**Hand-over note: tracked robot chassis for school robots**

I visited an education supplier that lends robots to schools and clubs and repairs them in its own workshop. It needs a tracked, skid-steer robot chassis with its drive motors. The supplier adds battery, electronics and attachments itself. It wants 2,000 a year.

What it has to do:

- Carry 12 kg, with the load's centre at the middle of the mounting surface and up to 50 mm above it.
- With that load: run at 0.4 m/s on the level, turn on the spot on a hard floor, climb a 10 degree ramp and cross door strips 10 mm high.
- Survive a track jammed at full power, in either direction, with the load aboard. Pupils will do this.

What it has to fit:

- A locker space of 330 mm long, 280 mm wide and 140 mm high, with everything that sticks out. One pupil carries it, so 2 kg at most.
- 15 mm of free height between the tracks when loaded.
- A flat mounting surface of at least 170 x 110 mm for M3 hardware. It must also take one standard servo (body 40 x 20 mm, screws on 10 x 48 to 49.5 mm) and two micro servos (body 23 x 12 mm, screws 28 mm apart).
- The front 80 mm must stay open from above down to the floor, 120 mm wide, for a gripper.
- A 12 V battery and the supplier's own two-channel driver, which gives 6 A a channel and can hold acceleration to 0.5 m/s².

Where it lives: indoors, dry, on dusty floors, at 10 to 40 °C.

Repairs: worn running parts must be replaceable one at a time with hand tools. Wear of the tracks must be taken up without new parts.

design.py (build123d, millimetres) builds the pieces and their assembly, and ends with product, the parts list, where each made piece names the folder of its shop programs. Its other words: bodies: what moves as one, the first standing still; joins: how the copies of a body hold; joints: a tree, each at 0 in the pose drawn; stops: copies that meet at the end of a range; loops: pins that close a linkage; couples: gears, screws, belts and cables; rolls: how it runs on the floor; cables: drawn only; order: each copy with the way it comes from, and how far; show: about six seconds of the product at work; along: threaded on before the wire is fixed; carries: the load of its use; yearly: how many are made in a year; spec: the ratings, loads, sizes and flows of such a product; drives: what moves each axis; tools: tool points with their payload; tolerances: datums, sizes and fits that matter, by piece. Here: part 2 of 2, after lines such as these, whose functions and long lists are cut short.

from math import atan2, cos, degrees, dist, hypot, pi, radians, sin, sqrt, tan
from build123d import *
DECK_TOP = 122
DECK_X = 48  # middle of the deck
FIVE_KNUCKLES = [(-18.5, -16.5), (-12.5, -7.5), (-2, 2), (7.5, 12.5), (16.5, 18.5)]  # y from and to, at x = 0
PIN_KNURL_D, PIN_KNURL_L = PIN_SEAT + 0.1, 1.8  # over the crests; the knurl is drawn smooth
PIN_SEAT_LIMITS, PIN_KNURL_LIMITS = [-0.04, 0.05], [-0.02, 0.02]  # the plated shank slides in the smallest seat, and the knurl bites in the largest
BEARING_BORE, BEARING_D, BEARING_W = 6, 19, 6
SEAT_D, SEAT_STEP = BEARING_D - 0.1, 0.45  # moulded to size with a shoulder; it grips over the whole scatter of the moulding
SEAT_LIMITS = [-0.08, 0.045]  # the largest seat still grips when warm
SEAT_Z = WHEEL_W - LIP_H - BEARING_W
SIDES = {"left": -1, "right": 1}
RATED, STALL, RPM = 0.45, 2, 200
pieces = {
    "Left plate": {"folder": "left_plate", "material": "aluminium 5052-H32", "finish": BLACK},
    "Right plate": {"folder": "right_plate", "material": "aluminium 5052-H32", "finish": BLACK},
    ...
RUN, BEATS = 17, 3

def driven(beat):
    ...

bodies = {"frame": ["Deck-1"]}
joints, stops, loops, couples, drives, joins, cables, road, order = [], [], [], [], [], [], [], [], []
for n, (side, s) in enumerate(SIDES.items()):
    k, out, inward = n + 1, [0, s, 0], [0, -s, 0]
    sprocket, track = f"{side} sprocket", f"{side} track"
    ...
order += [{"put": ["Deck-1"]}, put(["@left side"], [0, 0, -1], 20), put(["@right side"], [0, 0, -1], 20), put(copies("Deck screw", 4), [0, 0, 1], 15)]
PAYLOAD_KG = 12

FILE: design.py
product = {
    "name": "Tracked robot chassis",
    "yearly": 2000,
    "pieces": pieces,
    "bodies": bodies,
    "joins": joins,
    "joints": joints,
    "stops": stops,
    "loops": loops,
    "couples": couples,
    "drives": drives,
    "rolls": {"along": [-1, 0, 0], "wheels": road},  # the road wheels run on the tracks, and the tracks on the floor
    "tools": [{"on": "Deck-1", "at": [DECK_X, 0, DECK_TOP], "payload_kg": PAYLOAD_KG}],
    "carries": [{"on": ["Deck-1"], "newtons": round(PAYLOAD_KG * 9.81)}],
    # Fully laden, each sprocket needs 0.21 N m to gain 0.5 m/s a second on the level, and 0.4 N m to turn on the spot or climb 10 degrees.
    # One 12 V rail from the buyer's battery, 7.5 A fuse, stop switch and two-channel driver of 6 A a channel; the kit has none of these.
    # The driver's leads come down through the deck's middle or rear window to the plugs, which are reached from the open belly.
    # Each motor takes 1.4 A at its rated load and 5.5 A at stall, through a red and a black 20 AWG lead from its 15 A plug to its solder tags.
    # There is no brake, encoder, sensor or fan, and no lead crosses a joint. Sprockets and tracks run unguarded, and pull 83 N at stall.
    "cables": cables,
    "order": order,
    "tolerances": {"Track link": {"features": [{"at": [0, (y0 + y1) / 2, 0], "size": PIN_SEAT_LIMITS} for y0, y1 in FIVE_KNUCKLES]},
                   "Track pin": {"features": [{"at": [PIN_KNURL_D / 2, 0, -PIN_KNURL_L / 2], "size": PIN_KNURL_LIMITS}]},
                   "Wheel": {"features": [{"at": [SEAT_D / 2, 0, SEAT_Z + BEARING_W / 2], "size": SEAT_LIMITS}]}},
    "show": [{"move": driven(beat), "seconds": 0.06, "steady": True} for beat in [*range(1, RUN * BEATS + 1), *range(RUN * BEATS - 1, -1, -1)]],
    "spec": {"size": [320, 240, 120], "grams": 1600, "volts": 12,
             "loads": [{"joint": f"{side} sprocket", "newton_metres": STALL} for side in SIDES]},
}
